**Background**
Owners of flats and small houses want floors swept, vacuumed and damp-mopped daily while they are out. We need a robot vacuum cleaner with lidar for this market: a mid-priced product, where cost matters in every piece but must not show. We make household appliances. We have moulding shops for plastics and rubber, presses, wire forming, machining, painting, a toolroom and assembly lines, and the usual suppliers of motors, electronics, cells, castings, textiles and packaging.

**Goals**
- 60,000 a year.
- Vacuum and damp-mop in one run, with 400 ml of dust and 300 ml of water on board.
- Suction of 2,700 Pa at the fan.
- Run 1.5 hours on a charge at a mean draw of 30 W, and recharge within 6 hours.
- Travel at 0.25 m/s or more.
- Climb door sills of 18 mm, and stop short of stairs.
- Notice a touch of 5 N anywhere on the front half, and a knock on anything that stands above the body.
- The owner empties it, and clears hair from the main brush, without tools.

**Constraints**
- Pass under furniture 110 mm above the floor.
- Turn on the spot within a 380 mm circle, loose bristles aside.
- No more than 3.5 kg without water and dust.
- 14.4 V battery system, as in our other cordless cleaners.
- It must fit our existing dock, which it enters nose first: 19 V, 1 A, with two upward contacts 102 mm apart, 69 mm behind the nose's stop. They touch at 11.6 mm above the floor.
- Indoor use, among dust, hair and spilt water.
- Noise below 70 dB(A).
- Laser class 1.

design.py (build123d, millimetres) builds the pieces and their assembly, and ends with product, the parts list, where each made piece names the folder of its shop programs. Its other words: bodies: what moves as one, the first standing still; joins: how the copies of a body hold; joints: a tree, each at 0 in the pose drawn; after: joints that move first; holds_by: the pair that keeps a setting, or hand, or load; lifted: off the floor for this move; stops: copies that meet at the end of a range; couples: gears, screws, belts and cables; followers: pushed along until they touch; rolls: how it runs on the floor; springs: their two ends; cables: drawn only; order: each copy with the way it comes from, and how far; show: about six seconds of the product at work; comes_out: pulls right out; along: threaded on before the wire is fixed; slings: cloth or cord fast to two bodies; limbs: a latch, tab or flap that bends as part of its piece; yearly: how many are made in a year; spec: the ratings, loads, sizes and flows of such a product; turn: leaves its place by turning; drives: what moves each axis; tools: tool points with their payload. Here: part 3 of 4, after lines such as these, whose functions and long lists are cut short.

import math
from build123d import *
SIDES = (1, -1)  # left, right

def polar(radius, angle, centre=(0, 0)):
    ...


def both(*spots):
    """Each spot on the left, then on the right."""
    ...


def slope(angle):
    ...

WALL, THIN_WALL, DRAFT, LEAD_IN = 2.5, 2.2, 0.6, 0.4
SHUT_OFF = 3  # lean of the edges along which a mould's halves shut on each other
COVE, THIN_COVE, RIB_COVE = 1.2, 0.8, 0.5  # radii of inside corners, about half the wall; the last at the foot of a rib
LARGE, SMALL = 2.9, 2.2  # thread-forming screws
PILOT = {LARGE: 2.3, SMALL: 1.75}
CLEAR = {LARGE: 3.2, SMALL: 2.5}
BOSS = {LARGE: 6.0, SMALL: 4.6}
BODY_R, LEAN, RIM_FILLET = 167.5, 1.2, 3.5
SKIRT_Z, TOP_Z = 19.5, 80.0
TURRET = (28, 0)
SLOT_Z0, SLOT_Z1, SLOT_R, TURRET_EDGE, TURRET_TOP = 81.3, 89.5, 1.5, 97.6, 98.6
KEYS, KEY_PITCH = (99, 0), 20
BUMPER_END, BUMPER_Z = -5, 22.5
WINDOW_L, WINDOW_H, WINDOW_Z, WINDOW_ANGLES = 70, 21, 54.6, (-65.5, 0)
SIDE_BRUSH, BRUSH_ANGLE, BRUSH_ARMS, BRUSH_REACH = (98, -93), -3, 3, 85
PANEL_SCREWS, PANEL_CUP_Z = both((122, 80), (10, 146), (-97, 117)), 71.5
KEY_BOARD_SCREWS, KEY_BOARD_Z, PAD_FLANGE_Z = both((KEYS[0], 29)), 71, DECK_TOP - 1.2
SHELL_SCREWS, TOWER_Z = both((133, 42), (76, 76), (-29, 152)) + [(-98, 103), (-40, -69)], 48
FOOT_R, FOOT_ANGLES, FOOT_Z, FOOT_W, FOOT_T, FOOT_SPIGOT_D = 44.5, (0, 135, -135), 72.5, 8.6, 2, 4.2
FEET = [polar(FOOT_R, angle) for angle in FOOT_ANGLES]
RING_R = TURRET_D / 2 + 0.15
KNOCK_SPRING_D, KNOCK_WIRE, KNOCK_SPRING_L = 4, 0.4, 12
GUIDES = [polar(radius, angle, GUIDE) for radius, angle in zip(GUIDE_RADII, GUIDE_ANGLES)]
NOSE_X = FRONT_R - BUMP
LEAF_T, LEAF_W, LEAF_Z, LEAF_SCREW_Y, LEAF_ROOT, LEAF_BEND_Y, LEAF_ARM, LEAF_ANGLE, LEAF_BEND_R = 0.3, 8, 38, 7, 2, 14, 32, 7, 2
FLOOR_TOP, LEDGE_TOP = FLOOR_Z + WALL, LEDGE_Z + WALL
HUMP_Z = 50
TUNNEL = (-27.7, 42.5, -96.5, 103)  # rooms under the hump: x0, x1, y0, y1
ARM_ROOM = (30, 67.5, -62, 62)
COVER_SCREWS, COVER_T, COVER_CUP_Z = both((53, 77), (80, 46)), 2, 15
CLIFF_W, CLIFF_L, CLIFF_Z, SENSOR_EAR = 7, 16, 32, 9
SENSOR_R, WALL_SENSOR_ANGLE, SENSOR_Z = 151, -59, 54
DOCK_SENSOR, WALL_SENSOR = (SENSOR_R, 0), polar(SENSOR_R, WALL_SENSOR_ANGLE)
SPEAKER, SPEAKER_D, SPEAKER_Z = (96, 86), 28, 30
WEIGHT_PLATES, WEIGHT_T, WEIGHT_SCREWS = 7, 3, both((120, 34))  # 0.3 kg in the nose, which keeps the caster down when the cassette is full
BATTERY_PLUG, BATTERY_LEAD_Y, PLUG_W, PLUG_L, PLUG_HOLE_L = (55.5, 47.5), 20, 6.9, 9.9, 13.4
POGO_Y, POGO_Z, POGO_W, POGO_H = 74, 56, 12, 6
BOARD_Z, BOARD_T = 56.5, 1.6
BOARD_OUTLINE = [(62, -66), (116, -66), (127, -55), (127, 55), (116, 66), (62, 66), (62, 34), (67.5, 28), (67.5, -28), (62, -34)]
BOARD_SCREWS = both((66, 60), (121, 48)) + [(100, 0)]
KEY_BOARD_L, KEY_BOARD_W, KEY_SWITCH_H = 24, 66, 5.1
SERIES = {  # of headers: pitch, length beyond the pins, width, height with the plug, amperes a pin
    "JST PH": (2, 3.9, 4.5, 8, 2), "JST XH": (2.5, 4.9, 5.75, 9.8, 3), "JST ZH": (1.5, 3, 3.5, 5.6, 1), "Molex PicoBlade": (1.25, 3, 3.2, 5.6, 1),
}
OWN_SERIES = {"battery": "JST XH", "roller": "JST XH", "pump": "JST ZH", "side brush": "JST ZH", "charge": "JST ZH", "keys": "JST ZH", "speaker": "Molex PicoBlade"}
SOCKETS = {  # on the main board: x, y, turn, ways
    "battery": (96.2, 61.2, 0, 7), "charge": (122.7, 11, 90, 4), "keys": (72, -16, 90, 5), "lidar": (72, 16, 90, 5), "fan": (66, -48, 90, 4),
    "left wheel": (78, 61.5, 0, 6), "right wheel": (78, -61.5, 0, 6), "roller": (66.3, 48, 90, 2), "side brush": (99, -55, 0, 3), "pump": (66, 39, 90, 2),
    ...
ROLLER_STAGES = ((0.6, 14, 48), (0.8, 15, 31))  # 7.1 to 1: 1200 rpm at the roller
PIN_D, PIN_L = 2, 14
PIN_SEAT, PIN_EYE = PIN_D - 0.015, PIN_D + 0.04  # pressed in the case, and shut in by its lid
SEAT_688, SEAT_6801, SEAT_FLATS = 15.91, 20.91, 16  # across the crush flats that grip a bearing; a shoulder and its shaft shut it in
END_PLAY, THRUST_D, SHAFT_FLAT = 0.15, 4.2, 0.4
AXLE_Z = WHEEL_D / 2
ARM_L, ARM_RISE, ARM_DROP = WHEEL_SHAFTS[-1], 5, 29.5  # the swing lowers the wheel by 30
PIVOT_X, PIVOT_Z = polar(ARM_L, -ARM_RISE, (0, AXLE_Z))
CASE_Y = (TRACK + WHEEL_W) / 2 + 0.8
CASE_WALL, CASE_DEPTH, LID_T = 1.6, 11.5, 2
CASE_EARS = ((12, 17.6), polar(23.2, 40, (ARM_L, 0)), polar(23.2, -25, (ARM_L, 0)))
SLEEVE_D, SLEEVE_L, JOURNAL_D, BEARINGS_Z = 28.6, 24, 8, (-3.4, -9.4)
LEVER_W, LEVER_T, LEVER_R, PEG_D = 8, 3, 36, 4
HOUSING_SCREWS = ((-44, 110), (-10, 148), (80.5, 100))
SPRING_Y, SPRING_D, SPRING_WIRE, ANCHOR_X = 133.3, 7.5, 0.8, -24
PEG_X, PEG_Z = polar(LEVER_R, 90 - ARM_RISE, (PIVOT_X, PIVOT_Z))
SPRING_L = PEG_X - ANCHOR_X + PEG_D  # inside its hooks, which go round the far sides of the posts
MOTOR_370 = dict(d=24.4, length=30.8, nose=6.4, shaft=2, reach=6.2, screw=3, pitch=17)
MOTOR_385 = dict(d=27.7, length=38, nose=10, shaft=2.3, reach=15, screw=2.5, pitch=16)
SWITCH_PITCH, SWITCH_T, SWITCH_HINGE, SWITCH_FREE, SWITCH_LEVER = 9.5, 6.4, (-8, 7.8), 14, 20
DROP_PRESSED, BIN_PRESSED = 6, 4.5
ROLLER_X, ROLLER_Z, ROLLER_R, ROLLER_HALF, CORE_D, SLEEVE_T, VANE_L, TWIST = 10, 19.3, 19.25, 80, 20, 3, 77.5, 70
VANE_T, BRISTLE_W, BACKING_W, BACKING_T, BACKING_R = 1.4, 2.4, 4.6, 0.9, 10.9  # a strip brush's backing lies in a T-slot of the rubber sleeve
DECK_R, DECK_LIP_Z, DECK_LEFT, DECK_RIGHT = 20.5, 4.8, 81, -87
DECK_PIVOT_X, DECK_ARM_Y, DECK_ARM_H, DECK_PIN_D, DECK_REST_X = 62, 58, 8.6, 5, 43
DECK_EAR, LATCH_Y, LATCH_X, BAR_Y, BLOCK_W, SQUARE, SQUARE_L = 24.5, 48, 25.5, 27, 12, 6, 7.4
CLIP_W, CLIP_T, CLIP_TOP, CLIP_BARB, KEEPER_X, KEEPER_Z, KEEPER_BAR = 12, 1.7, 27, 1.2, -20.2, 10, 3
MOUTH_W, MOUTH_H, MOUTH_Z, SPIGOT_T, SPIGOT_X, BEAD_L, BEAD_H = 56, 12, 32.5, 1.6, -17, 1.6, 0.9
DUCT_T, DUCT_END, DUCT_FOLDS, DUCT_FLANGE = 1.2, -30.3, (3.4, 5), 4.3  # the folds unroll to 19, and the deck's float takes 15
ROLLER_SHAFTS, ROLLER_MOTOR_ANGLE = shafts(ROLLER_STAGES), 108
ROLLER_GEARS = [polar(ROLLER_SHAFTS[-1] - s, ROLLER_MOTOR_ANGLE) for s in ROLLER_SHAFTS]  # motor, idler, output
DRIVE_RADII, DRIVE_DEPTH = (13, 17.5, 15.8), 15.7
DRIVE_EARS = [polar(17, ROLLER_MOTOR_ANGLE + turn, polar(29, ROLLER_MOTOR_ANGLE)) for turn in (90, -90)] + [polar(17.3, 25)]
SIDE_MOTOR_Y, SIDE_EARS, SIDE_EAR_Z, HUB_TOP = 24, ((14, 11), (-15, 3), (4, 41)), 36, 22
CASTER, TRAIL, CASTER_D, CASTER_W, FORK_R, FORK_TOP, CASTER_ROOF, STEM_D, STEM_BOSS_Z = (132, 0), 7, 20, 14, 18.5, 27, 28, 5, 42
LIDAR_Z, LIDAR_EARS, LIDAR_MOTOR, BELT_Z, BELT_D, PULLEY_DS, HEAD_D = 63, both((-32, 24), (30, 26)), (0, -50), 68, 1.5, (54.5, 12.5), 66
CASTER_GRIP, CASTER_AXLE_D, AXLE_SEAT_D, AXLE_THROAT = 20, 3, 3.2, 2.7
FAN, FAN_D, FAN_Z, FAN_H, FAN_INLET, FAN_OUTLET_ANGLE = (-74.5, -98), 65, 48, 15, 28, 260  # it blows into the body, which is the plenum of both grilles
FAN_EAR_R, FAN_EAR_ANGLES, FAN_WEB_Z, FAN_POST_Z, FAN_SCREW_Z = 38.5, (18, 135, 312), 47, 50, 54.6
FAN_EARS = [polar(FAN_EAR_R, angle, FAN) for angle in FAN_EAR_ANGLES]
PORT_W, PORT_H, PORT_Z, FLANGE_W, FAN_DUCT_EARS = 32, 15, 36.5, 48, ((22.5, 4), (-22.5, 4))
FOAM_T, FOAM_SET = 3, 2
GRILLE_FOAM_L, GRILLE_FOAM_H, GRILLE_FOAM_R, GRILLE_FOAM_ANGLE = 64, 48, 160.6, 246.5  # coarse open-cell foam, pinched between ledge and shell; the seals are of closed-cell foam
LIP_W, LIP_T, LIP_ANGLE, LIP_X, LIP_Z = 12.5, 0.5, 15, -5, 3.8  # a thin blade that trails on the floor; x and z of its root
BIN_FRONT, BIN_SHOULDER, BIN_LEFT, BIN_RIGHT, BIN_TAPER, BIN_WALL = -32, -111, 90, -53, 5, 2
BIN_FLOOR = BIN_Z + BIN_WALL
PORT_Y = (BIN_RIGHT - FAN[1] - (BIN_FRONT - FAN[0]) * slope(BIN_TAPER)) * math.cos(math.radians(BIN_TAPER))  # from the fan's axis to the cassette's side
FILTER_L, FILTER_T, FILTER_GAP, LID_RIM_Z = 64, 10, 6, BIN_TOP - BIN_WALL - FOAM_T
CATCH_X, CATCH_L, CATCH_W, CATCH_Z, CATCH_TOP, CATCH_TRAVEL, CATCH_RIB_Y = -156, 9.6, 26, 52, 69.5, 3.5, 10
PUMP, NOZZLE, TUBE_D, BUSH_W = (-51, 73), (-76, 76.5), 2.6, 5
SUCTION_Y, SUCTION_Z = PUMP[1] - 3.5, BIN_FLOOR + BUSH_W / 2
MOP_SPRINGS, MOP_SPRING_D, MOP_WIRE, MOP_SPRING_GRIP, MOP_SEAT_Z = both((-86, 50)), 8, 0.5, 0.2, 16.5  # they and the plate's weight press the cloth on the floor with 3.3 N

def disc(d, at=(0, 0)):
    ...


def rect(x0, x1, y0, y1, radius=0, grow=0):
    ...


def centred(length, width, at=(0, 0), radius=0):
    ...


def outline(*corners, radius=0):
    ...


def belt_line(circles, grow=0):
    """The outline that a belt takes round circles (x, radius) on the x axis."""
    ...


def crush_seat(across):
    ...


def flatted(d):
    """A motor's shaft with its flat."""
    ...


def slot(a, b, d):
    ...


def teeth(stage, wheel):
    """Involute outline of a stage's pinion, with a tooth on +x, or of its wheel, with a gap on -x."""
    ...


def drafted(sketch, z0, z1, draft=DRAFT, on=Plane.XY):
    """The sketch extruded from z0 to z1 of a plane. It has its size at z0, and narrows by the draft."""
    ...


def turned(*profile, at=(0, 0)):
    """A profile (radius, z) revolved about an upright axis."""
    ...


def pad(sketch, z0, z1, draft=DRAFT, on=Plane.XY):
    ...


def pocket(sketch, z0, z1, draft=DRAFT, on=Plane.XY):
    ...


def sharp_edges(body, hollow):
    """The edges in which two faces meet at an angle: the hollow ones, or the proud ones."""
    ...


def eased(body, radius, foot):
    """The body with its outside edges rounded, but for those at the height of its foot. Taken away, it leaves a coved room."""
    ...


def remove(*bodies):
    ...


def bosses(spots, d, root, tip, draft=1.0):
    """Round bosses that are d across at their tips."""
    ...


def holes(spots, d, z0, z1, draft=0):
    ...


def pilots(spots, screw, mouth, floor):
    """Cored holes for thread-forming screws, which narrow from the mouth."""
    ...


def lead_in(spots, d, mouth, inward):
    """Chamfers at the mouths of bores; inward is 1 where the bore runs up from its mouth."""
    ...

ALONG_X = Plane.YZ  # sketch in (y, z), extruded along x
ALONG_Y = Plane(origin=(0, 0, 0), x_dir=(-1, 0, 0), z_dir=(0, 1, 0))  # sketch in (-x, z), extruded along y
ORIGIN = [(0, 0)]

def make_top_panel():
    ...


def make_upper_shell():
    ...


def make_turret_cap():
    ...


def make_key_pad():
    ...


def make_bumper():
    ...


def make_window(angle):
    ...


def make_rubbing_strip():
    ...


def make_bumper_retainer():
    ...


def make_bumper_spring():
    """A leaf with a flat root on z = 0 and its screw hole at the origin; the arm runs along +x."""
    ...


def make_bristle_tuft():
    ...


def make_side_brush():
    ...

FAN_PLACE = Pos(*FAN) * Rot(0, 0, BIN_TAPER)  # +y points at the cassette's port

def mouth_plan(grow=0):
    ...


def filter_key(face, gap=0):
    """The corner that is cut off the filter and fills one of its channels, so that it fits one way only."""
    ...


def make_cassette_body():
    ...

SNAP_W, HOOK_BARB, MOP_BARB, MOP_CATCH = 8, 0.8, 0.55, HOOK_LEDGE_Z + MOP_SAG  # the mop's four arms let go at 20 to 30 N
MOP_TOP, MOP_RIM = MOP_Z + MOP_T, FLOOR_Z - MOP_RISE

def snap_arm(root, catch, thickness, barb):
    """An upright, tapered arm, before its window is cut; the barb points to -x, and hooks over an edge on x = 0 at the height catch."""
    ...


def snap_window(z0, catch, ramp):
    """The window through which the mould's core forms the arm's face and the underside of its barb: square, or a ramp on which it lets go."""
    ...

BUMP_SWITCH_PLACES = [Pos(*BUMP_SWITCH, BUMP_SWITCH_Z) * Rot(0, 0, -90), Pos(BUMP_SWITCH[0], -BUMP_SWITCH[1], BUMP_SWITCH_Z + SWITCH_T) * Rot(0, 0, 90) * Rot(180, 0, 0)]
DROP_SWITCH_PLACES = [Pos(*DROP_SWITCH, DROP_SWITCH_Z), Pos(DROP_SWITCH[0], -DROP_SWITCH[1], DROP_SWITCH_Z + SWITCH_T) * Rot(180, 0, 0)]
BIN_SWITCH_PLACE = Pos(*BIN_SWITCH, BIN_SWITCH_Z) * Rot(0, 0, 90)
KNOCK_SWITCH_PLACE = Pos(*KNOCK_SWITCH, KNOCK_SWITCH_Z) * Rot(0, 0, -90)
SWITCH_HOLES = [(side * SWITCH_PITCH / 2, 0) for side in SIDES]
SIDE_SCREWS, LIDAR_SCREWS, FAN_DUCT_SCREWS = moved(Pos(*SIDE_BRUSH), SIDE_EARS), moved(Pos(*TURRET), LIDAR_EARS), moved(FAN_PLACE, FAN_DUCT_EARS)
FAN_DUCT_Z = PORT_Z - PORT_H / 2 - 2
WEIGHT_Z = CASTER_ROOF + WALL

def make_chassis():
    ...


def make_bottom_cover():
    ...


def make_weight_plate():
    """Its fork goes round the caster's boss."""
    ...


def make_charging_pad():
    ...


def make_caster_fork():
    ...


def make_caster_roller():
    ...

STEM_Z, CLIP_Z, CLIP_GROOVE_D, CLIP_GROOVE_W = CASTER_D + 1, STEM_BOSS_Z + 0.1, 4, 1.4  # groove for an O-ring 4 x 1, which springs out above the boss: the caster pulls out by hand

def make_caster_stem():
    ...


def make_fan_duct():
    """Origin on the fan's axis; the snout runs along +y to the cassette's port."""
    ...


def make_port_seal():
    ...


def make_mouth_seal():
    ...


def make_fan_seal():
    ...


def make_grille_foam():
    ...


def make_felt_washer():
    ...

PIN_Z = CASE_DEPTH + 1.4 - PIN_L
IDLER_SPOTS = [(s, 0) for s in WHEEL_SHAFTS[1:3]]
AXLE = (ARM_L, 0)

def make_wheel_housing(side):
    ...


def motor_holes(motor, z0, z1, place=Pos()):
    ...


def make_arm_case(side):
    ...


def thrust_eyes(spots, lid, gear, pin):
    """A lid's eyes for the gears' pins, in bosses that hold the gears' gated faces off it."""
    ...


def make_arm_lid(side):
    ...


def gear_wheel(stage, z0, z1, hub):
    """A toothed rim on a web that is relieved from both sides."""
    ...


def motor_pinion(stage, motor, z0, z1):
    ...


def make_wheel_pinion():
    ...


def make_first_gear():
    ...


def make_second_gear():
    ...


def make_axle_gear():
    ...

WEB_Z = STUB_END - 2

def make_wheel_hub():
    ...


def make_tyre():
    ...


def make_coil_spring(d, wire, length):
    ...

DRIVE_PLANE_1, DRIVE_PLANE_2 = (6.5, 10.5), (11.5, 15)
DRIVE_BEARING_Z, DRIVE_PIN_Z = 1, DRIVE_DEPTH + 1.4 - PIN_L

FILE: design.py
DRIVE_AXES = Pos(*ROLLER_GEARS[0]) * Rot(0, 0, ROLLER_MOTOR_ANGLE + 180)  # at the motor, +x toward the roller
DECK_OUT = DECK_R + 2.3
LEDGE_UNDER = ROLLER_Z - WALL


def drive_plan(grow=0):
    return DRIVE_AXES * belt_line(tuple(zip(ROLLER_SHAFTS, DRIVE_RADII)), grow)


def arch(radius, foot, z0=DECK_LIP_Z):
    """The tunnel's section about the roller's axis: a half circle on two legs that end foot from the middle."""
    return (disc(2 * radius) & rect(-radius, radius, 0, radius)) + outline((-radius, 0), (-foot, z0 - ROLLER_Z), (foot, z0 - ROLLER_Z), (radius, 0))


ROLLER_PLANE = ALONG_Y.shift_origin((ROLLER_X, 0, ROLLER_Z))


def deck_room(grow=0, z0=DECK_LIP_Z - 1):
    return drafted(arch(DECK_R + grow, DECK_R + grow + 0.2, z0), DECK_RIGHT - 5, DECK_LEFT + 5, 0, ROLLER_PLANE) & drafted(rect(-BODY_R, BODY_R, DECK_RIGHT - 0.4 - grow, BODY_R), z0, TOP_Z)


def block_slot():
    """The slot of the bearing block in the deck's end wall."""
    return drafted(rect(ROLLER_X - BLOCK_W / 2 - 0.25, ROLLER_X + BLOCK_W / 2 + 0.25, DECK_RIGHT - 6, DECK_RIGHT + 2), DECK_LIP_Z - 1, ROLLER_Z + BLOCK_W / 2)


def deck_pilot(side):
    return drafted(disc(PILOT[SMALL] + 0.1, (side * DECK_EAR, 0)), DECK_LEFT + 0.5, DECK_LEFT - 9, DRAFT, ROLLER_PLANE)


def deck_mouth():
    return drafted(mouth_plan(0.2), SPIGOT_X - 1, ROLLER_X - 2, 1, ALONG_X)


def keeper_plan(side):
    """The outside of a frame behind the deck, into which one of the guard's clips springs."""
    return rect(KEEPER_X - KEEPER_BAR, ROLLER_X - DECK_R - 1, side * LATCH_Y - CLIP_W / 2 - KEEPER_BAR - 0.3, side * LATCH_Y + CLIP_W / 2 + KEEPER_BAR + 0.3)


def shoulder_sides(grow=0):
    """The two leaning planes between which the spigot's shoulder lies."""
    return drafted(centred(2 * BODY_R, MOUTH_W + 2 * (SPIGOT_T + 1.7 + grow)), ROLLER_Z, HUMP_Z, SHUT_OFF)


def make_brush_deck():
    arm_plan = slot((-ROLLER_X - DECK_R, ROLLER_Z), (-DECK_PIVOT_X, ROLLER_Z), DECK_ARM_H)
    rear, top = ROLLER_X - DECK_OUT, MOUTH_Z + MOUTH_H / 2 + SPIGOT_T + 0.6
    with BuildPart() as deck:
        pad(arch(DECK_OUT, DECK_OUT - 0.2), DECK_RIGHT - 5, DECK_LEFT, 0, ROLLER_PLANE)
        end = rect(-BODY_R, BODY_R, DECK_RIGHT - 2.6, BODY_R)
        add(drafted(end, ROLLER_Z, TOP_Z) + drafted(end, ROLLER_Z, 0), mode=Mode.INTERSECT)
        # Spigot of the duct, with a shoulder, and a bead that has a lead-in
        shoulder = outline((0.05 - rear, ROLLER_Z), (0.2 - rear, MOUTH_Z), (-rear, top), (-ROLLER_X, top), (-ROLLER_X, ROLLER_Z))
        add(drafted(shoulder, -MOUTH_W, MOUTH_W, 0, ALONG_Y) & shoulder_sides())
        pad(mouth_plan(SPIGOT_T), SPIGOT_X, rear + 1, 0, ALONG_X)
        pad(mouth_plan(SPIGOT_T + BEAD_H), SPIGOT_X + BEAD_L, SPIGOT_X + BEAD_L - 0.5, 0, ALONG_X)
        pad(mouth_plan(SPIGOT_T + BEAD_H), SPIGOT_X + BEAD_L - 0.5, SPIGOT_X, 42, ALONG_X)
        for side in SIDES:
            y = side * DECK_ARM_Y
            band = rect(-BODY_R, BODY_R, y - 1.8, y + 1.8)
            add(drafted(arm_plan, y - 3, y + 3, 0, ALONG_Y) & (drafted(band, ROLLER_Z, TOP_Z) + drafted(band, ROLLER_Z, 0)))
            pad(disc(DECK_PIN_D, (-DECK_PIVOT_X, ROLLER_Z)), y, side * (ARM_ROOM[3] + 4.5), 0, ALONG_Y)
            pad(disc(5.4, (side * DECK_EAR, 0)), DECK_LEFT - 12, DECK_LEFT, 0, ROLLER_PLANE)  # boss for the gearcase's screw
            pad(rect(ROLLER_X, ROLLER_X + LATCH_X - 0.1, side * (LATCH_Y - 5), side * (LATCH_Y + 5)), ROLLER_Z, LEDGE_UNDER, 0)  # ledge for a hook of the guard
            pad(keeper_plan(side) & rect(rear - 0.25, 0, -BODY_R, BODY_R), KEEPER_Z, ROLLER_Z + 3)
            pad(keeper_plan(side) - rect(KEEPER_X, rear - 0.25, side * LATCH_Y - CLIP_W / 2 - 0.3, side * LATCH_Y + CLIP_W / 2 + 0.3), KEEPER_Z, KEEPER_Z + KEEPER_BAR, 0)
        pad(centred(2, 20, (ROLLER_X, 0)), ROLLER_Z + DECK_R + 1, HUMP_Z - 6.1)  # meets the roof at the end of the float
        room = deck_room()
        end_wall = room.faces().sort_by(Axis.Y)[0].edges().sort_by(Axis.Z)[1:]
        remove(room.fillet(COVE, end_wall), block_slot(), deck_mouth())
        pocket(rect(ROLLER_X - DECK_R + 0.7, ROLLER_X, 3 - MOUTH_W / 2, MOUTH_W / 2 - 3), ROLLER_Z, MOUTH_Z)  # blunts the sill of the mouth
        for side in SIDES:
            remove(deck_pilot(side))
    return deck.part


def make_roller_gearcase():
    ears = [(side * DECK_EAR, 0) for side in SIDES]
    with BuildPart() as case:
        pad(arch(DECK_OUT, DECK_OUT - 0.2) + slot(*ears, 6), 0, 2, 0)
        pad(drive_plan(), 0, DRIVE_DEPTH)
        with Locations(*DRIVE_EARS):
            pad(disc(BOSS[SMALL] + 0.4), 0, DRIVE_DEPTH)
        fillet(sharp_edges(case.part, True).filter_by(lambda edge: edge.center().Z > 1.5), THIN_COVE)
        remove(eased(drafted(drive_plan(-1.9), 2, DRIVE_DEPTH, -DRAFT), THIN_COVE, DRIVE_DEPTH))
        bosses(ORIGIN, 24.6, 2, DRIVE_BEARING_Z + 5, DRAFT)
        bosses(ROLLER_GEARS[1:2], 5, 2, DRIVE_PLANE_1[0] - 0.5)
        pocket(crush_seat(SEAT_6801), DRIVE_BEARING_Z, DRIVE_BEARING_Z + 2.8, 0)  # seat of bearing 6801, and its lead-in
        pocket(crush_seat(SEAT_6801), DRIVE_BEARING_Z + 2.8, DRIVE_PLANE_1[0], -1.5)
        lead_in(ORIGIN, SEAT_6801, DRIVE_BEARING_Z + 5, -1)
        holes(ORIGIN, 18, DRIVE_BEARING_Z, 0, -5)
        holes(ROLLER_GEARS[1:2], PIN_SEAT, DRIVE_PIN_Z, DRIVE_DEPTH)
        lead_in(ROLLER_GEARS[1:2], PIN_SEAT, DRIVE_PLANE_1[0] - 0.5, -1)
        motor_holes(MOTOR_385, 0, 2, DRIVE_AXES)
        pilots(DRIVE_EARS, SMALL, DRIVE_DEPTH, 2)
        holes(ears, CLEAR[SMALL], 0, 2)
    return case.part


def make_gearcase_lid():
    top = DRIVE_DEPTH + LID_T
    with BuildPart() as lid:
        pad(drive_plan(-0.15) + [disc(BOSS[SMALL], ear) for ear in DRIVE_EARS], DRIVE_DEPTH, top, 0)
        pad((drive_plan(-1.85) - drive_plan(-3.1)) - disc(2 * DRIVE_RADII[1] - 1, ROLLER_GEARS[1]), DRIVE_DEPTH, DRIVE_DEPTH - 1.2, 0)  # locating lips
        bosses(ROLLER_GEARS[1:2], 4.4, top, top + 1, 10)
        thrust_eyes(ROLLER_GEARS[1:2], DRIVE_DEPTH, DRIVE_PLANE_2[1], DRIVE_PIN_Z)
        holes(ORIGIN, 4.25, DRIVE_DEPTH, top)
        holes(DRIVE_EARS, CLEAR[SMALL], DRIVE_DEPTH, top)
    return lid.part


def make_roller_pinion():
    return motor_pinion(ROLLER_STAGES[0], MOTOR_385, DRIVE_PLANE_2[0] - 2, MOTOR_385["reach"])


def make_roller_idler():
    with BuildPart() as gear:
        gear_wheel(ROLLER_STAGES[0], *DRIVE_PLANE_2, 15)
        pad(teeth(ROLLER_STAGES[1], False), DRIVE_PLANE_1[0], DRIVE_PLANE_2[0], 0)
        pad(disc(4.5), DRIVE_PLANE_1[0] - 0.5 + END_PLAY, DRIVE_PLANE_2[1], 0)
        pocket(disc(7.4) - disc(4.5), DRIVE_PLANE_2[1], DRIVE_PLANE_1[0] + 3, DRAFT)
        holes(ORIGIN, PIN_D + 0.15, 0, DRIVE_DEPTH)
    return gear.part


def make_roller_gear():
    with BuildPart() as gear:
        gear_wheel(ROLLER_STAGES[1], *DRIVE_PLANE_1, 14.4)
        pad(disc(14.4), DRIVE_BEARING_Z + 5, DRIVE_PLANE_1[0], 0)
        pad(disc(12.06), 0.4, DRIVE_PLANE_1[0], 0)
        pad(disc(5.8), DRIVE_PLANE_1[1], DRIVE_DEPTH - 0.2)
        pad(disc(4), DRIVE_DEPTH - 0.2, DRIVE_DEPTH + LID_T, 0)
        pocket(centred(SQUARE + 0.35, SQUARE + 0.35), 0.4, 8)  # the roller's socket, and its lead-in
        pocket(centred(SQUARE + 1.95, SQUARE + 1.95), 0.4, 1.2, 45)
        holes(ORIGIN, 1.6, 8, DRIVE_DEPTH + LID_T, -DRAFT)
    return gear.part


def roller_bore():
    mouth = drafted(disc(SEAT_688 + 2 * LEAD_IN), -ROLLER_HALF, LEAD_IN - ROLLER_HALF, 45)
    return mouth + drafted(crush_seat(SEAT_688), -ROLLER_HALF, 5 - ROLLER_HALF, 0) + drafted(disc(14.6), 5 - ROLLER_HALF, ROLLER_HALF - 2.5, 0.52)


def make_roller_core():
    with BuildPart() as core:
        pad(disc(CORE_D), -ROLLER_HALF, ROLLER_HALF, 0)
        chamfer(core.edges().filter_by(GeomType.CIRCLE), 0.5)
        pad(centred(SQUARE + 0.1, SQUARE + 0.1), ROLLER_HALF, ROLLER_HALF + SQUARE_L)
        chamfer(core.edges().group_by(Axis.Z)[-1], 0.9)
        remove(roller_bore())
        holes(ORIGIN, 2.6, ROLLER_HALF - 3, ROLLER_HALF + SQUARE_L, -DRAFT)
    return core.part


def twisted(side, section, turn, beyond=0):
    """A section swept along one half of the roller's chevron; at its middle it is turned by turn."""
    half = side * TWIST * (0.5 + beyond / VANE_L)
    return Solid.extrude_linear_with_rotation((Pos(0, 0, -beyond) * Rot(0, 0, turn - half) * section).face(), (0, 0, 0), (0, 0, VANE_L + 2 * beyond), 2 * half)


def bar_notch():
    """Where the guard's bar crosses the roller."""
    return drafted(disc(4 * ROLLER_R) - disc(2 * (ROLLER_Z - DECK_LIP_Z - 0.8)), BAR_Y - 2, BAR_Y + 2, 0)


def strip_section(grow=0):
    return rect(BACKING_R, BACKING_R + BACKING_T, -BACKING_W / 2, BACKING_W / 2, grow=grow) + rect(BACKING_R, ROLLER_R, -BRISTLE_W / 2, BRISTLE_W / 2, grow=grow)


def make_roller_vanes(side):
    with BuildPart() as vanes:
        pad(disc(CORE_D + 2 * SLEEVE_T), 0, VANE_L, 0)
        add([twisted(side, rect(CORE_D / 2 + 0.5, ROLLER_R - 0.2, -VANE_T / 2, VANE_T / 2), turn) for turn in (0, 180)])
        remove(bar_notch(), *(twisted(side, strip_section(0.03), turn, 1) for turn in (90, 270)))
        holes(ORIGIN, CORE_D + 0.05, 0, ROLLER_HALF)
    return vanes.part


def make_bristle_row(side):
    with BuildPart() as row:
        add(twisted(side, strip_section(), 90))
        remove(bar_notch())
    return row.part


def make_bearing_block():
    """On the roller's axis like the gearcase; z = 0 is the roller's end."""
    z0, foot = DECK_RIGHT - 2.4 + ROLLER_HALF, DECK_LIP_Z - ROLLER_Z + 0.15
    with BuildPart() as block:
        pad(rect(-BLOCK_W / 2, BLOCK_W / 2, foot, BLOCK_W / 2 - 0.1, 1), z0, -0.8)
        pad(disc(10.4), -0.8, 0, 0)
        pad(disc(JOURNAL_D + 0.08), 0, 5, 0)
        chamfer(block.edges().sort_by(Axis.Z)[-1], LEAD_IN)
        pocket(rect(-BLOCK_W / 2, BLOCK_W / 2, foot, BLOCK_W / 2 - 0.1, grow=-1.8), z0, -2.6)
        holes(ORIGIN, 4.4, -3, 3.2, DRAFT)
    return block.part


GUARD_Z, GUARD_CATCH = DECK_LIP_Z - 2, ROLLER_Z + 0.05
RAMP_X, RAMP_Z, RAMP_HALF = 46.3, 10.6, 51.5  # tip of the guard's ramp, which is tucked in behind the bottom cover
HOOK_PLACES = [Pos(ROLLER_X + LATCH_X - 0.1, side * LATCH_Y) for side in SIDES]
CLIP_PLACES = [Pos(0, side * LATCH_Y) for side in SIDES]
CLIP_ROOT, CLIP_CATCH = ROLLER_X - DECK_OUT - 0.5, KEEPER_Z + KEEPER_BAR + 0.05
LIP_PLACE = Pos(LIP_X, 0, LIP_Z) * Rot(0, -LIP_ANGLE, 0)


def under_ramp():
    foot = ROLLER_X + LATCH_X + 3.5
    return drafted(outline((-foot, GUARD_Z), (-RAMP_X, RAMP_Z), (-BODY_R, RAMP_Z), (-BODY_R, GUARD_Z)), -BODY_R, BODY_R, 0, ALONG_Y)


def clip_blank():
    """A hairpin spring at the guard's rear edge, before it is cored. A finger presses its outer leg forward, and its square barb leaves the keeper."""
    root, leg = -CLIP_ROOT, -KEEPER_X - 0.15
    profile = outline((root, GUARD_Z), (root + 0.4, CLIP_TOP - 1.5), (root + 1.8, CLIP_TOP), (leg - 2.2, CLIP_TOP), (leg - 0.8, CLIP_TOP - 1.5), (leg - 0.2, CLIP_CATCH + 3.6),
                      (leg + 0.15 + CLIP_BARB, CLIP_CATCH + 0.6), (leg + 0.15 + CLIP_BARB, CLIP_CATCH), (leg, CLIP_CATCH), (leg - 0.15, GUARD_Z))
    return drafted(profile, -CLIP_W, CLIP_W, 0, ALONG_Y) & drafted(centred(2 * BODY_R, CLIP_W + 0.8), GUARD_Z, CLIP_TOP, SHUT_OFF)


def clip_core():
    inner, outer, top = CLIP_T - CLIP_ROOT, -KEEPER_X - 0.15 - CLIP_T, CLIP_TOP - CLIP_T
    profile = outline((inner, GUARD_Z - 1), (inner + 0.4, top - 0.7), (inner + 1.1, top), (outer - 1.5, top), (outer - 0.8, top - 0.7), (outer, GUARD_Z - 1))
    return drafted(profile, -CLIP_W, CLIP_W, 0, ALONG_Y) & drafted(centred(2 * BODY_R, CLIP_W + 1), GUARD_Z - 1, top, SHUT_OFF)


def lip_land():
    """The slanted recess under the guard in which the lip is glued."""
    return LIP_PLACE * drafted(rect(-LIP_W, 0.2, -ROLLER_HALF - 0.2, ROLLER_HALF + 0.2), 0, -2, -LIP_ANGLE - 1)

def make_brush_guard():
    x0, x1, y0, y1 = ROLLER_X - LATCH_X - 3.5, ROLLER_X + LATCH_X + 3.5, DECK_RIGHT - 4.6, DECK_LEFT - 0.2
    with BuildPart() as guard:
        pad(outline((x0, y0), (x1 - 12, y0), (x1, y0 + 20), (x1, y1 - 20), (x1 - 12, y1), (x0, y1), radius=2), GUARD_Z, DECK_LIP_Z, 0)
        for a, b in ((-VANE_L - 0.6, -BAR_Y - 1), (1 - BAR_Y, BAR_Y - 1), (BAR_Y + 1, VANE_L + 0.6)):
            pocket(rect(ROLLER_X - 13.5, ROLLER_X + 13.5, a, b), GUARD_Z, DECK_LIP_Z, 0)
        pad(rect(ROLLER_X - 8, ROLLER_X + 8, y0 + 0.2, DECK_RIGHT - 2.7), DECK_LIP_Z, DECK_LIP_Z + 5)  # keeps the bearing block in
        pad(rect(ROLLER_X - 16, ROLLER_X - 8, DECK_RIGHT - 0.1, DECK_RIGHT + 1.5), DECK_LIP_Z, DECK_LIP_Z + 2.5, 0)
        for end in SIDES:
            pad(centred(1.5, 2 * BAR_Y, (ROLLER_X + end * (DECK_OUT + 0.7), 0)), DECK_LIP_Z, DECK_LIP_Z + 2.5, 0)  # take a knock off the latches
        ramp = outline((1 - x1, GUARD_Z), (-x1, GUARD_Z), (-RAMP_X, RAMP_Z), (0.05 - RAMP_X, RAMP_Z + 1), (1.8 - RAMP_X, RAMP_Z + 1), (1 - x1, DECK_LIP_Z))
        add(drafted(ramp, -RAMP_HALF, RAMP_HALF, 0, ALONG_Y) & drafted(centred(2 * BODY_R, 2 * RAMP_HALF), GUARD_Z, RAMP_Z + 2))
        remove(lip_land())
        with Locations(*HOOK_PLACES):
            add(snap_arm(DECK_LIP_Z, GUARD_CATCH, 1.9, HOOK_BARB))
            remove(snap_window(GUARD_Z, GUARD_CATCH, ramp=0))
        with Locations(*CLIP_PLACES):
            pocket(rect(x0 - 1, CLIP_ROOT - CLIP_T, -CLIP_W / 2 - 1.2, CLIP_W / 2 + 1.2), GUARD_Z, DECK_LIP_Z, 0)
            add(clip_blank() - clip_core())
    return guard.part


def make_floor_lip():
    with BuildPart() as lip:
        pad(centred(LIP_W, 2 * ROLLER_HALF, radius=1), 0, LIP_T, 0)
    return lip.part


def duct_body(through):
    """The duct's inside (through = 0), its outside (1), or a face between. Each station: x, and how far inside and outside stand off the spigot."""
    bead, cuff, neck, t = SPIGOT_X + BEAD_L, SPIGOT_X - 0.6, TUNNEL[0] + 0.6, DUCT_T + 0.1
    stations = [(ROLLER_X - DECK_OUT - 0.3, -0.3, 1.8), (bead + 0.15, -0.3, 2), (bead + 0.05, BEAD_H - 0.2, 2), (bead - 0.6, BEAD_H - 0.2, 2)]  # the cuff's lip grips behind the bead
    stations += [(cuff + (neck - cuff) * k / 4, swell, swell + t) for k, swell in enumerate((0, DUCT_FOLDS[0], 0, DUCT_FOLDS[1], 0))] + [(DUCT_END, 0.1, t)]
    return Solid.make_loft([(ALONG_X.offset(x) * mouth_plan(SPIGOT_T + inside + through * (outside - inside))).wire() for x, inside, outside in stations], ruled=True)


def make_dirt_duct():
    """A bellows along x, stretched over the bead of the deck's spigot at the bench. Its flange is drawn through from the bay and buttoned into the wall, where the mouth's seal covers it."""
    with BuildPart() as duct:
        add(duct_body(1))
        pad(mouth_plan(DUCT_FLANGE), DUCT_END, DUCT_END + DUCT_T / 2, 0, ALONG_X)
        remove(duct_body(0))
    return duct.part


# Boards
def make_main_board():
    with BuildPart() as board:
        pad(outline(*BOARD_OUTLINE), 0, BOARD_T, 0)
        holes(BOARD_SCREWS, CLEAR[SMALL], 0, BOARD_T)
    return board.part


def make_key_board():
    with BuildPart() as board:
        pad(centred(KEY_BOARD_L, KEY_BOARD_W), 0, BOARD_T, 0)
        holes([(0, y) for _, y in KEY_BOARD_SCREWS], CLEAR[SMALL], 0, BOARD_T)
    return board.part


# Bought parts
def make_screw(d, length, tapping=True):
    """Pan head with a cross recess."""
    r, h = {SMALL: (2.1, 1.83), LARGE: (2.75, 2.4), 2.5: (2.5, 2.1), 3: (2.8, 2.4)}[d]
    tip, point = (0.1 * d, 0.8 * d) if tapping else (0.38 * d, 0.12 * d)
    with BuildPart() as screw:
        add(turned((0, -length), (tip, -length), (d / 2, point - length), (d / 2, 0), (r, 0), (r, 0.5 * h), (0.65 * r, h), (0, h)))
        pocket(centred(1.1 * r, 0.25 * r) + centred(0.25 * r, 1.1 * r), 0.45 * h, h, 0)
    return screw.part


def make_ring(bore, outside, width):
    with BuildPart() as ring:
        pad(disc(outside) - disc(bore), 0, width, 0)
    return ring.part


def make_dowel(d, length):
    with BuildPart() as dowel:
        pad(disc(d), 0, length, 0)
        chamfer(dowel.edges().filter_by(GeomType.CIRCLE), d / 10)
    return dowel.part


def make_o_ring(bore, cord):
    with BuildPart() as ring:
        Torus((bore + cord) / 2, cord / 2)
    return ring.part


def make_motor(motor, encoder):
    """A brushed can motor with its face on z = 0; the encoder is a Hall board on its tail."""
    length = motor["length"]
    with BuildPart() as can:
        pad(disc(motor["d"]), 0, -length, 0)
        chamfer(can.edges().filter_by(GeomType.CIRCLE), 0.6)
        pad(disc(motor["nose"]), 0, 1.5, 0)
        with Locations(*both((0, motor["d"] / 2 - 3))):
            pad(centred(2.4, 0.6), -length, -length - 3.5, 0)
        if encoder:
            pad(disc(motor["d"] - 1), -length - 1, -length - 2.4, 0)
            pad(rect(-11, -7.5, -4.5, 4.5), -length - 2.4, -length - 7, 0)  # its six-way socket
        holes(ORIGIN, motor["shaft"] + 0.06, -length - 3, 2)
        holes(both((0, motor["pitch"] / 2)), motor["screw"], 0, -4.5)
    return can.part


def make_rotor(motor, encoder):
    length = motor["length"]
    with BuildPart() as rotor:
        pad(disc(motor["shaft"]), 1.7, -length - (5 if encoder else 0), 0)
        pad(flatted(motor["shaft"]), 0, motor["reach"], 0)
        if encoder:
            pad(disc(12), -length - 3.6, -length - 6, 0)  # magnet disc
    return rotor.part


def make_side_gearmotor():
    base, top = LEDGE_TOP + 0.5, SIDE_EAR_Z + 3
    with BuildPart() as unit:
        pad(slot((0, 0), (0, SIDE_MOTOR_Y), 23), base, top, 0)
        pad(disc(24, (0, SIDE_MOTOR_Y)), top, top + 12.5, 0)
        for x, y in SIDE_EARS:
            pad(slot((x, y), (0, min(y, SIDE_MOTOR_Y)), 6), SIDE_EAR_Z, SIDE_EAR_Z + 2, 0)
        holes(SIDE_EARS, CLEAR[SMALL], SIDE_EAR_Z, top)
        holes(ORIGIN, 9.1, base, top - 2)
    return unit.part


def make_side_output():
    with BuildPart() as output:
        pad(disc(9), HUB_TOP, SIDE_EAR_Z + 0.9, 0)
        pad(centred(SQUARE, SQUARE), HUB_TOP, 17, 0)
        holes(ORIGIN, PILOT[SMALL], 17, HUB_TOP + 4)
    return output.part


def make_lidar_base():
    plan = Rot(0, 0, -90) * belt_line(((0, 32), (-LIDAR_MOTOR[1], 12.5)))
    with BuildPart() as base:
        pad(plan, LIDAR_Z, BELT_Z + 3, 0)
        for ear in LIDAR_EARS:
            pad(slot((0, 0), ear, 8), LIDAR_Z, LIDAR_Z + 2, 0)
        pocket(Rot(0, 0, -90) * belt_line(((0, 30.5), (-LIDAR_MOTOR[1], 11))), LIDAR_Z + 2, BELT_Z + 3, 0)
        pad(disc(30), LIDAR_Z + 2, BELT_Z + 4, 0)  # hub with the bearing and the power coil
        pad(disc(24, LIDAR_MOTOR), LIDAR_Z, LIDAR_Z - 10, 0)
        pad(centred(36, 36), LIDAR_Z, LIDAR_Z - 2, 0)
        pad(rect(12, 18, -6, 6), LIDAR_Z - 2, LIDAR_Z - 7, 0)  # its socket
        holes([LIDAR_MOTOR], 2.06, LIDAR_Z - 8, BELT_Z)
        holes(LIDAR_EARS, CLEAR[LARGE], LIDAR_Z, LIDAR_Z + 2)
    return base.part


def belt_pulley(d):
    add(turned((0, BELT_Z - 2), (d / 2 + 1.2, BELT_Z - 2), (d / 2 + 1.2, BELT_Z - 1), (d / 2, BELT_Z - 0.8), (d / 2, BELT_Z + 0.8), (d / 2 + 1.2, BELT_Z + 1), (d / 2 + 1.2, BELT_Z + 2), (0, BELT_Z + 2)))


def make_lidar_head():
    beam = (SLOT_Z0 + SLOT_Z1) / 2
    with BuildPart() as head:
        belt_pulley(PULLEY_DS[0])
        pad(disc(PULLEY_DS[0]), BELT_Z + 2, BELT_Z + 5, 0)
        pad(disc(HEAD_D), BELT_Z + 5, TURRET_EDGE - 3.4, 0)
        holes(ORIGIN, 30.1, BELT_Z - 2, BELT_Z + 4.05)
        for y, d in ((-12, 5), (10, 7.5)):  # laser and lens
            pocket(disc(d, (y, beam)), HEAD_D / 2 - 7, HEAD_D, 0, ALONG_X)
    return head.part


def make_lidar_pulley():
    with BuildPart() as pulley:
        belt_pulley(PULLEY_DS[1])
        pad(disc(2), BELT_Z, LIDAR_Z - 7.95, 0)
    return pulley.part


def make_lidar_belt():
    circles = tuple(zip((0, -LIDAR_MOTOR[1]), (d / 2 for d in PULLEY_DS)))
    with BuildPart() as belt:
        pad(Rot(0, 0, -90) * (belt_line(circles, BELT_D) - belt_line(circles)), BELT_Z - BELT_D / 2, BELT_Z + BELT_D / 2, 0)
    return belt.part


def make_fan_case():
    r, top = FAN_D / 2, FAN_Z + FAN_H
    snout = lambda inset: Rot(0, 0, FAN_OUTLET_ANGLE) * rect(0, r + 0.5 + 2 * inset, -4 + inset, 24 - inset)
    with BuildPart() as case:
        pad(disc(FAN_D) + snout(0), FAN_Z, top, 0)
        for angle in FAN_EAR_ANGLES:
            pad(Rot(0, 0, angle) * (rect(r - 2, FAN_EAR_R + 2.5, -5.3, 5.3, 0.9) - slot((FAN_EAR_R, 0), (FAN_EAR_R + 9, 0), 6.5)), FAN_POST_Z + 1.5, FAN_POST_Z + 3.5, 0)
        pocket(disc(FAN_D - 3) + snout(1.5), FAN_Z + 1.5, top - 1.5, 0)
        pad(disc(36), top, top + 6, 0)
        pad(outline(*(polar(19, 72 * k) for k in range(5))), top + 6, top + 7.4, 0)  # driver board
        holes(ORIGIN, FAN_INLET, FAN_Z, FAN_Z + 1.5)
        holes(ORIGIN, 3.06, top - 2, top + 5)
    return case.part


def make_impeller():
    z0, z1, r = FAN_Z + 2.5, FAN_Z + FAN_H - 2.5, FAN_D / 2 - 4
    with BuildPart() as impeller:
        pad(disc(2 * r), z1 - 1, z1, 0)
        pad(disc(2 * r) - disc(FAN_INLET), z0, z0 + 1, 0)
        with PolarLocations(0, 9):
            pad(slot((FAN_INLET / 2 + 1, 0), polar(r - 1, -40), 1), z0 + 1, z1 - 1, 0)
        pad(disc(3), z1 - 1, FAN_Z + FAN_H + 4.95, 0)
    return impeller.part


def make_grommet():
    with BuildPart() as grommet:
        add(turned((2.35, 0), (5, 0), (5, 1.5), (3.25, 1.5), (3.25, 3.5), (5, 3.5), (5, 5), (2.35, 5)))
    return grommet.part


def make_battery():
    """Four 18650 cells, two by two, in a shrink sleeve with their protection board."""
    with BuildPart() as pack:
        pad(centred(39, 37.4, (0, 18.7), 9.2), -34.5, 34.5, 0, ALONG_Y)
    return pack.part


def make_battery_plug():
    """A mated pair whose upper half snaps into a panel from above; z = 0 is the panel's underside."""
    y = PLUG_HOLE_L / 2 - 0.1
    ear = outline((PLUG_L / 2, -7.5), (y, -6.5), (y, -3), (y + 0.7, -0.6), (y + 0.7, 0), (y, 0), (y, WALL - 0.3), (y - 0.8, WALL - 0.3), (y - 0.8, -5.5), (PLUG_L / 2, -5.5))
    with BuildPart() as plug:
        pad(centred(PLUG_W, PLUG_L), -8.5, 8.4, 0)
        pad(centred(PLUG_W - 0.4, PLUG_L - 0.4), -8.5, -16.4, 0)
        pad(centred(1.6, 3, (-PLUG_W / 2 - 0.5, 0)), -6, -15, 0)  # thumb latch
        pad(centred(PLUG_W, PLUG_HOLE_L + 2), WALL, WALL + 1, 0)
        with PolarLocations(0, 2):
            pad(ear, -2, 2, 0, ALONG_X)
    return plug.part


def make_switch_body():
    with BuildPart() as body:
        pad(rect(-9.9, 9.9, -3, SWITCH_HINGE[1] - 1), 0, SWITCH_T, 0)
        for z in (0, SWITCH_T - 1.1):
            pad(centred(3, 3, SWITCH_HINGE), z, z + 1.1, 0)
        with GridLocations(8, 0, 3, 1):
            pad(rect(-0.3, 0.3, -6, -3), 2, SWITCH_T - 2, 0)  # solder lugs
        holes(SWITCH_HOLES, 2.35, 0, SWITCH_T)
        holes([SWITCH_HINGE], 1.06, 0, SWITCH_T)
    return body.part


def make_switch_lever():
    with BuildPart() as lever:
        pad(rect(0, SWITCH_LEVER, -0.3, 0), 1.15, SWITCH_T - 1.15, 0)
        pad(disc(1), 0, SWITCH_T, 0)
    return lever.part


def make_ir_sensor(looks_down):
    """An emitter and a receiver in one black housing, with a screw ear on +x at z = 0."""
    with BuildPart() as sensor:
        pad(centred(CLIFF_W, CLIFF_L), -8 if looks_down else -4.5, 5, 0)
        pad(slot((0, 0), (SENSOR_EAR, 0), 5.4), 0, 1.6, 0)
        holes([(SENSOR_EAR, 0)], CLEAR[SMALL], 0, 2)
        for y in (-4, 4):
            pocket(disc(4, (0, y)), -8, -6, 0) if looks_down else pocket(disc(4, (y, 0.5)), -CLIFF_W / 2, 2 - CLIFF_W / 2, 0, ALONG_X)
    return sensor.part


def make_speaker():
    with BuildPart() as speaker:
        add(turned((0, 1), (SPEAKER_D / 2 - 2, 0), (SPEAKER_D / 2, 0), (SPEAKER_D / 2, 2), (8, 3.5), (8, 5.5), (0, 5.5)))
    return speaker.part


def make_pump():
    with BuildPart() as pump:
        pad(centred(16, 14, (-7, 0)), 0, 14, 0)
        pad(disc(12, (0, 7)), 1, 15, 0, ALONG_X)
        for y, z in ((SUCTION_Y - PUMP[1], SUCTION_Z - BIN_FLOOR), (NOZZLE[1] - PUMP[1], 11)):
            pad(disc(2.2, (y, z)), -15, -17, 0, ALONG_X)
    return pump.part


def make_contact_block(sprung):
    """One half of a two-way pogo pin connector; its face lies on x = 0 and looks to -x."""
    with BuildPart() as block:
        pad(centred(POGO_W - 0.06, POGO_H), 0, 4, 0, ALONG_X)
        if not sprung:
            pad(centred(POGO_W + 2, POGO_H + 2), 0, -0.5, 0, ALONG_X)  # its flange takes the pins' push
        for y in (-2.5, 2.5):
            pad(disc(1.5 if sprung else 3, (y, 0)), 0, -1.5 if sprung else -0.6, 0, ALONG_X)
            pad(disc(1, (y, 0)), 4, 6, 0, ALONG_X)
    return block.part


def make_socket(kind, ways):
    """A header with its keyed plug pushed in."""
    pitch, ends, width, height, _ = SERIES[kind]
    length = pitch * (ways - 1) + ends
    with BuildPart() as socket:
        pad(centred(length, width), 0, height - 2, 0)
        pad(centred(length - 0.6, width - 0.9), height - 2, height, 0)
        pocket(centred(length - 4.4 if ways > 2 else 1, 1, (0, width / 2)), 1.5, height, 0)
    return socket.part


def make_filter():
    height = LID_RIM_Z - BIN_FLOOR
    with BuildPart() as pack:
        pad(rect(-FILTER_L / 2, FILTER_L / 2, 0, FILTER_T), 0, height, 0)
        pocket(filter_key(0), 0, height, 0)
        with GridLocations(3, 0, 17, 1):
            pocket(rect(-0.8, 0.8, -1, FILTER_T + 1), 3, height - 3, 0)
    return pack.part


# Places
def on_plane(origin, x_dir, z_dir):
    return Location(Plane(origin, x_dir, z_dir))


def from_above(spots, z):
    return [Pos(x, y, z) for x, y in spots]


def from_below(spots, z):
    return [Pos(x, y, z) * Rot(180, 0, 0) for x, y in spots]


def spot(place, *at):
    return [round(v, 3) for v in (place * Pos(*at)).position]


def heading(place, *way):
    return [round(b - a, 3) for a, b in zip(spot(place, 0, 0, 0), spot(place, *way))]


ARMS = [on_plane((PIVOT_X, side * CASE_Y, PIVOT_Z), (-ARM_L * math.cos(math.radians(ARM_RISE)), 0, AXLE_Z - PIVOT_Z), (0, side, 0)) for side in SIDES]
DRIVE = Location(ROLLER_PLANE) * Pos(0, 0, DECK_LEFT)
ROLLER = Location(ROLLER_PLANE)
ROLLER_HALVES = [ROLLER, ROLLER * Rot(180, 0, 0)]
ROLLER_TRAIN = [DRIVE * DRIVE_AXES * Pos(s, 0) for s in ROLLER_SHAFTS]
BRUSH = Pos(*SIDE_BRUSH) * Rot(0, 0, BRUSH_ANGLE)
CASTER_AXLE = on_plane((CASTER[0] - TRAIL, CASTER[1], CASTER_D / 2), (1, 0, 0), (0, 1, 0))
LEAVES = [on_plane((NOSE_X, side * LEAF_SCREW_Y, LEAF_Z), (0, side, 0), (1, 0, 0)) for side in SIDES]
LEAF_TIP = polar(LEAF_ARM, LEAF_ANGLE, (LEAF_BEND_Y - LEAF_SCREW_Y, LEAF_T))
SPRINGS = [on_plane((ANCHOR_X - PEG_D / 2, side * SPRING_Y, PEG_Z), (0, 1, 0), (1, 0, 0)) for side in SIDES]
CATCH_SPRING = Pos(CATCH_X + CATCH_L / 2, 0, CATCH_Z - CATCH_TRAVEL)
CATCH_SPRING_D, CATCH_WIRE, CATCH_SPRING_L = 5.5, 0.5, CATCH_TOP - 1.5 - CATCH_Z + CATCH_TRAVEL
KNOCK_SPRING = on_plane((TURRET[0] - RING_R - KNOCK_SPRING_L, 0, FOOT_Z + KNOCK_SPRING_D / 2 + 0.05), (0, 1, 0), (1, 0, 0))
MOP_SPRING_L = MOP_SEAT_Z - MOP_TOP
SWITCHES = {  # place, and the angle at which its lever stands
    "left bump switch": (BUMP_SWITCH_PLACES[0], SWITCH_FREE), "right bump switch": (BUMP_SWITCH_PLACES[1], SWITCH_FREE),
    "left drop switch": (DROP_SWITCH_PLACES[0], DROP_PRESSED), "right drop switch": (DROP_SWITCH_PLACES[1], DROP_PRESSED), "cassette switch": (BIN_SWITCH_PLACE, BIN_PRESSED),
    "turret switch": (KNOCK_SWITCH_PLACE, SWITCH_FREE),
}
SENSORS = [Pos(*DOCK_SENSOR, SENSOR_Z) * Rot(0, 0, 180), Pos(*WALL_SENSOR, SENSOR_Z) * Rot(0, 0, WALL_SENSOR_ANGLE + 180)]
FOAMS = [on_plane((*polar(GRILLE_FOAM_R - FOAM_T, side * GRILLE_FOAM_ANGLE), LEDGE_TOP + GRILLE_FOAM_H / 2), (*polar(1, side * GRILLE_FOAM_ANGLE + 90), 0), (*polar(1, side * GRILLE_FOAM_ANGLE), 0)) for side in SIDES]
CONTACTS = [Pos(BIN_FRONT + 1.8, POGO_Y, POGO_Z), Pos(BIN_FRONT - 0.3, POGO_Y, POGO_Z) * Rot(0, 0, 180)]
FLAP = on_plane((BIN_FRONT - BIN_WALL - 0.62, 0, MOUTH_Z), (0, 1, 0), (1, 0, slope(DRAFT)))
BOARD_TOP = BOARD_Z + BOARD_T
WAYS = {2: "Two", 3: "Three", 4: "Four", 5: "Five", 6: "Six"}


def socket_place(name):
    x, y, turn, _ = SOCKETS[name]
    return Pos(x, y, BOARD_TOP) * Rot(0, 0, turn)


def socket_places(ways):
    return [socket_place(name) for name, (*_, n) in SOCKETS.items() if n == ways and name not in OWN_SERIES]


if __name__ == "__main__":
    small_6, small_9, small_13 = (make_screw(SMALL, length) for length in (6.5, 9.5, 13))
    large_9, washer = make_screw(LARGE, 9.5), make_ring(3.2, 7, 0.5)
    m3_5, m25_5 = make_screw(3, 5, False), make_screw(2.5, 5, False)
    inner_688, outer_688 = make_ring(8, 10.6, 5), make_ring(10.8, 16, 5)
    tuft, leaf, pin, grommet, foam, contact = make_bristle_tuft(), make_bumper_spring(), make_dowel(PIN_D, PIN_L), make_grommet(), make_grille_foam(), make_charging_pad()
    wheel_motor, wheel_rotor, wheel_pinion = make_motor(MOTOR_370, True), make_rotor(MOTOR_370, True), make_wheel_pinion()
    first_gear, second_gear, axle_gear, hub, tyre = make_first_gear(), make_second_gear(), make_axle_gear(), make_wheel_hub(), make_tyre()
    arm_spring, switch, lever, cliff = make_coil_spring(SPRING_D, SPRING_WIRE, SPRING_L), make_switch_body(), make_switch_lever(), make_ir_sensor(True)
    sockets = {ways: make_socket("JST PH", ways) for ways in WAYS}
    headers = {name: socket_place(name) * make_socket(kind, SOCKETS[name][3]) for name, kind in OWN_SERIES.items()}
    weight, mop_spring = make_weight_plate(), make_coil_spring(MOP_SPRING_D, MOP_WIRE, MOP_SPRING_L)
    axles = [arm * Pos(*AXLE) for arm in ARMS]
    assembly = Compound(children=[
        Pos() * make_chassis(),  # Chassis-1
        Pos() * make_upper_shell(),  # Upper shell-1
        Pos() * make_top_panel(),  # Top panel-1
        Pos(*TURRET) * make_turret_cap(),  # Turret cap-1
        Pos(*KEYS) * make_key_pad(),  # Key pad-1
        Pos() * make_bottom_cover(),  # Bottom cover-1
        *[place * large_9 for place in from_below(SHELL_SCREWS, TOWER_Z - WALL)],  # Shell screw
        *[place * small_6 for place in from_below(PANEL_SCREWS, PANEL_CUP_Z - 2)],  # Panel screw
        *[Pos(*TURRET) * place * washer for place in from_above(FEET, FOOT_Z + FOOT_T + 0.2)],  # Turret washer
        *[Pos(*TURRET) * place * small_6 for place in from_above(FEET, FOOT_Z + FOOT_T + 0.7)],  # Turret screw
        KNOCK_SPRING * make_coil_spring(KNOCK_SPRING_D, KNOCK_WIRE, KNOCK_SPRING_L),  # Turret spring-1
        *[place * large_9 for place in from_below(COVER_SCREWS, COVER_CUP_Z - 1.8)],  # Cover screw
        *[place * foam for place in FOAMS],  # Grille foam
        Pos() * make_bumper(),  # Bumper-1
        Pos() * make_bumper_retainer(),  # Bumper retainer-1
        Pos() * make_rubbing_strip(),  # Rubbing strip-1
        Pos() * make_window(WINDOW_ANGLES[0]),  # Side window-1
        Pos() * make_window(WINDOW_ANGLES[1]),  # Front window-1
        *[place * small_9 for place in from_below(GUIDES, BUMPER_Z)],  # Retainer screw
        *[place * leaf for place in LEAVES],  # Bumper spring
        *[place * Pos(0, 0, LEAF_T) * small_6 for place in LEAVES],  # Spring screw
        Pos() * make_wheel_housing(1),  # Left wheel housing-1
        Pos() * make_wheel_housing(-1),  # Right wheel housing-1
        *[place * large_9 for place in from_above(both(*HOUSING_SCREWS), PIVOT_Z + WALL)],  # Housing screw
        ARMS[0] * make_arm_case(1),  # Left arm case-1
        ARMS[1] * make_arm_case(-1),  # Right arm case-1
        ARMS[0] * make_arm_lid(1),  # Left arm lid-1
        ARMS[1] * make_arm_lid(-1),  # Right arm lid-1
        *[arm * Pos(x, side * y, CASE_DEPTH + LID_T) * small_6 for arm, side in zip(ARMS, SIDES) for x, y in CASE_EARS],  # Arm screw
        *[arm * wheel_motor for arm in ARMS],  # Wheel motor
        *[arm * wheel_rotor for arm in ARMS],  # Wheel rotor
        *[arm * Pos(0, side * MOTOR_370["pitch"] / 2, CASE_WALL) * m3_5 for arm in ARMS for side in SIDES],  # Wheel motor screw
        *[arm * wheel_pinion for arm in ARMS],  # Wheel pinion
        *[arm * Pos(*IDLER_SPOTS[0]) * first_gear for arm in ARMS],  # First gear
        *[arm * Pos(*IDLER_SPOTS[1]) * second_gear for arm in ARMS],  # Second gear
        *[axle * axle_gear for axle in axles],  # Axle gear
        *[arm * Pos(*at, PIN_Z) * pin for arm in ARMS for at in IDLER_SPOTS],  # Gear pin
        *[axle * Pos(0, 0, z) * inner_688 for axle in axles for z in BEARINGS_Z],  # Wheel bearing inner
        *[axle * Pos(0, 0, z) * outer_688 for axle in axles for z in BEARINGS_Z],  # Wheel bearing outer
        *[axle * hub for axle in axles],  # Wheel hub
        *[axle * tyre for axle in axles],  # Tyre
        *[axle * from_below(ORIGIN, WEB_Z)[0] * large_9 for axle in axles],  # Wheel screw
        *[place * arm_spring for place in SPRINGS],  # Arm spring
        Pos(*CASTER) * make_caster_fork(),  # Caster fork-1
        Pos(*CASTER) * make_caster_stem(),  # Caster stem-1
        Pos(*CASTER, CLIP_Z + 0.5) * make_o_ring(CLIP_GROOVE_D, 1),  # Caster clip-1
        CASTER_AXLE * make_caster_roller(),  # Caster roller-1
        CASTER_AXLE * Pos(0, 0, -CASTER_GRIP / 2) * make_dowel(CASTER_AXLE_D, CASTER_GRIP),  # Caster axle-1
        *[Pos(0, 0, WEIGHT_Z + k * WEIGHT_T) * weight for k in range(WEIGHT_PLATES)],  # Weight plate
        *[place * make_screw(LARGE, 32) for place in from_above(WEIGHT_SCREWS, WEIGHT_Z + WEIGHT_PLATES * WEIGHT_T)],  # Weight screw
        Pos() * make_brush_deck(),  # Brush deck-1
        DRIVE * make_roller_gearcase(),  # Roller gearcase-1
        DRIVE * make_gearcase_lid(),  # Gearcase lid-1
        *[DRIVE * Pos(side * DECK_EAR, 0, 2) * small_9 for side in SIDES],  # Gearcase screw
        *[DRIVE * Pos(*ear, DRIVE_DEPTH + LID_T) * small_6 for ear in DRIVE_EARS],  # Lid screw
        ROLLER_TRAIN[0] * make_motor(MOTOR_385, False),  # Roller motor-1
        ROLLER_TRAIN[0] * make_rotor(MOTOR_385, False),  # Roller rotor-1
        *[ROLLER_TRAIN[0] * Pos(0, side * MOTOR_385["pitch"] / 2, 2) * m25_5 for side in SIDES],  # Roller motor screw
        ROLLER_TRAIN[0] * make_roller_pinion(),  # Roller pinion-1
        ROLLER_TRAIN[1] * make_roller_idler(),  # Roller idler-1
        ROLLER_TRAIN[1] * Pos(0, 0, DRIVE_PIN_Z) * pin,  # Gear pin-5
        ROLLER_TRAIN[2] * make_roller_gear(),  # Roller gear-1
        DRIVE * Pos(0, 0, DRIVE_BEARING_Z) * make_ring(12, 14.9, 5),  # Drive bearing inner-1
        DRIVE * Pos(0, 0, DRIVE_BEARING_Z) * make_ring(15.1, 21, 5),  # Drive bearing outer-1
        ROLLER * Rot(0, 0, ROLLER_MOTOR_ANGLE) * make_roller_core(),  # Roller core-1
        ROLLER_HALVES[0] * make_roller_vanes(1),  # Left vanes-1
        ROLLER_HALVES[1] * make_roller_vanes(-1),  # Right vanes-1
        *[ROLLER_HALVES[0] * Rot(0, 0, turn) * make_bristle_row(1) for turn in (0, 180)],  # Left bristle row
        *[ROLLER_HALVES[1] * Rot(0, 0, turn) * make_bristle_row(-1) for turn in (0, 180)],  # Right bristle row
        ROLLER * Pos(0, 0, -ROLLER_HALF) * inner_688,  # Roller bearing inner-1
        ROLLER * Pos(0, 0, -ROLLER_HALF) * outer_688,  # Roller bearing outer-1
        ROLLER * Pos(0, 0, -ROLLER_HALF) * make_bearing_block(),  # Bearing block-1
        Pos() * make_brush_guard(),  # Brush guard-1
        LIP_PLACE * Pos(-LIP_W / 2, 0, -LIP_T) * make_floor_lip(),  # Floor lip-1
        Pos() * make_dirt_duct(),  # Dirt duct-1
        Location(ALONG_X) * Pos(0, MOUTH_Z, DUCT_END + 0.2 - FOAM_T) * make_mouth_seal(),  # Mouth seal-1
        Pos(*SIDE_BRUSH) * make_side_gearmotor(),  # Side gearmotor-1
        BRUSH * make_side_output(),  # Side output-1
        *[place * small_6 for place in from_above(SIDE_SCREWS, SIDE_EAR_Z + 2)],  # Gearmotor screw
        Pos(*SIDE_BRUSH, HUB_TOP) * make_felt_washer(),  # Felt washer-1
        BRUSH * make_side_brush(),  # Side brush-1
        *[BRUSH * place * tuft for place in PolarLocations(0, BRUSH_ARMS)],  # Bristle tuft
        from_below([SIDE_BRUSH], 15)[0] * small_9,  # Brush screw-1
        Pos(*TURRET) * make_lidar_base(),  # Lidar base-1
        Pos(*TURRET) * make_lidar_head(),  # Lidar head-1
        Pos(*TURRET) * Pos(*LIDAR_MOTOR) * make_lidar_pulley(),  # Lidar pulley-1
        Pos(*TURRET) * make_lidar_belt(),  # Lidar belt-1
        *[place * large_9 for place in from_above(LIDAR_SCREWS, LIDAR_Z + 2)],  # Lidar screw
        FAN_PLACE * make_fan_duct(),  # Fan duct-1
        *[place * small_6 for place in from_above(FAN_DUCT_SCREWS, FAN_DUCT_Z + 2)],  # Duct screw
        FAN_PLACE * Location(ALONG_Y) * Pos(0, PORT_Z, PORT_Y - FOAM_SET - 0.1) * make_port_seal(),  # Port seal-1
        Pos(*FAN, FAN_Z - FOAM_SET) * make_fan_seal(),  # Fan seal-1
        Pos(*FAN) * make_fan_case(),  # Fan case-1
        Pos(*FAN) * make_impeller(),  # Impeller-1
        *[place * grommet for place in from_above(FAN_EARS, FAN_POST_Z)],  # Fan grommet
        *[place * washer for place in from_above(FAN_EARS, FAN_SCREW_Z)],  # Fan washer
        *[place * small_6 for place in from_above(FAN_EARS, FAN_SCREW_Z + 0.5)],  # Fan screw
        Pos() * make_cassette_body(),  # Cassette body-1
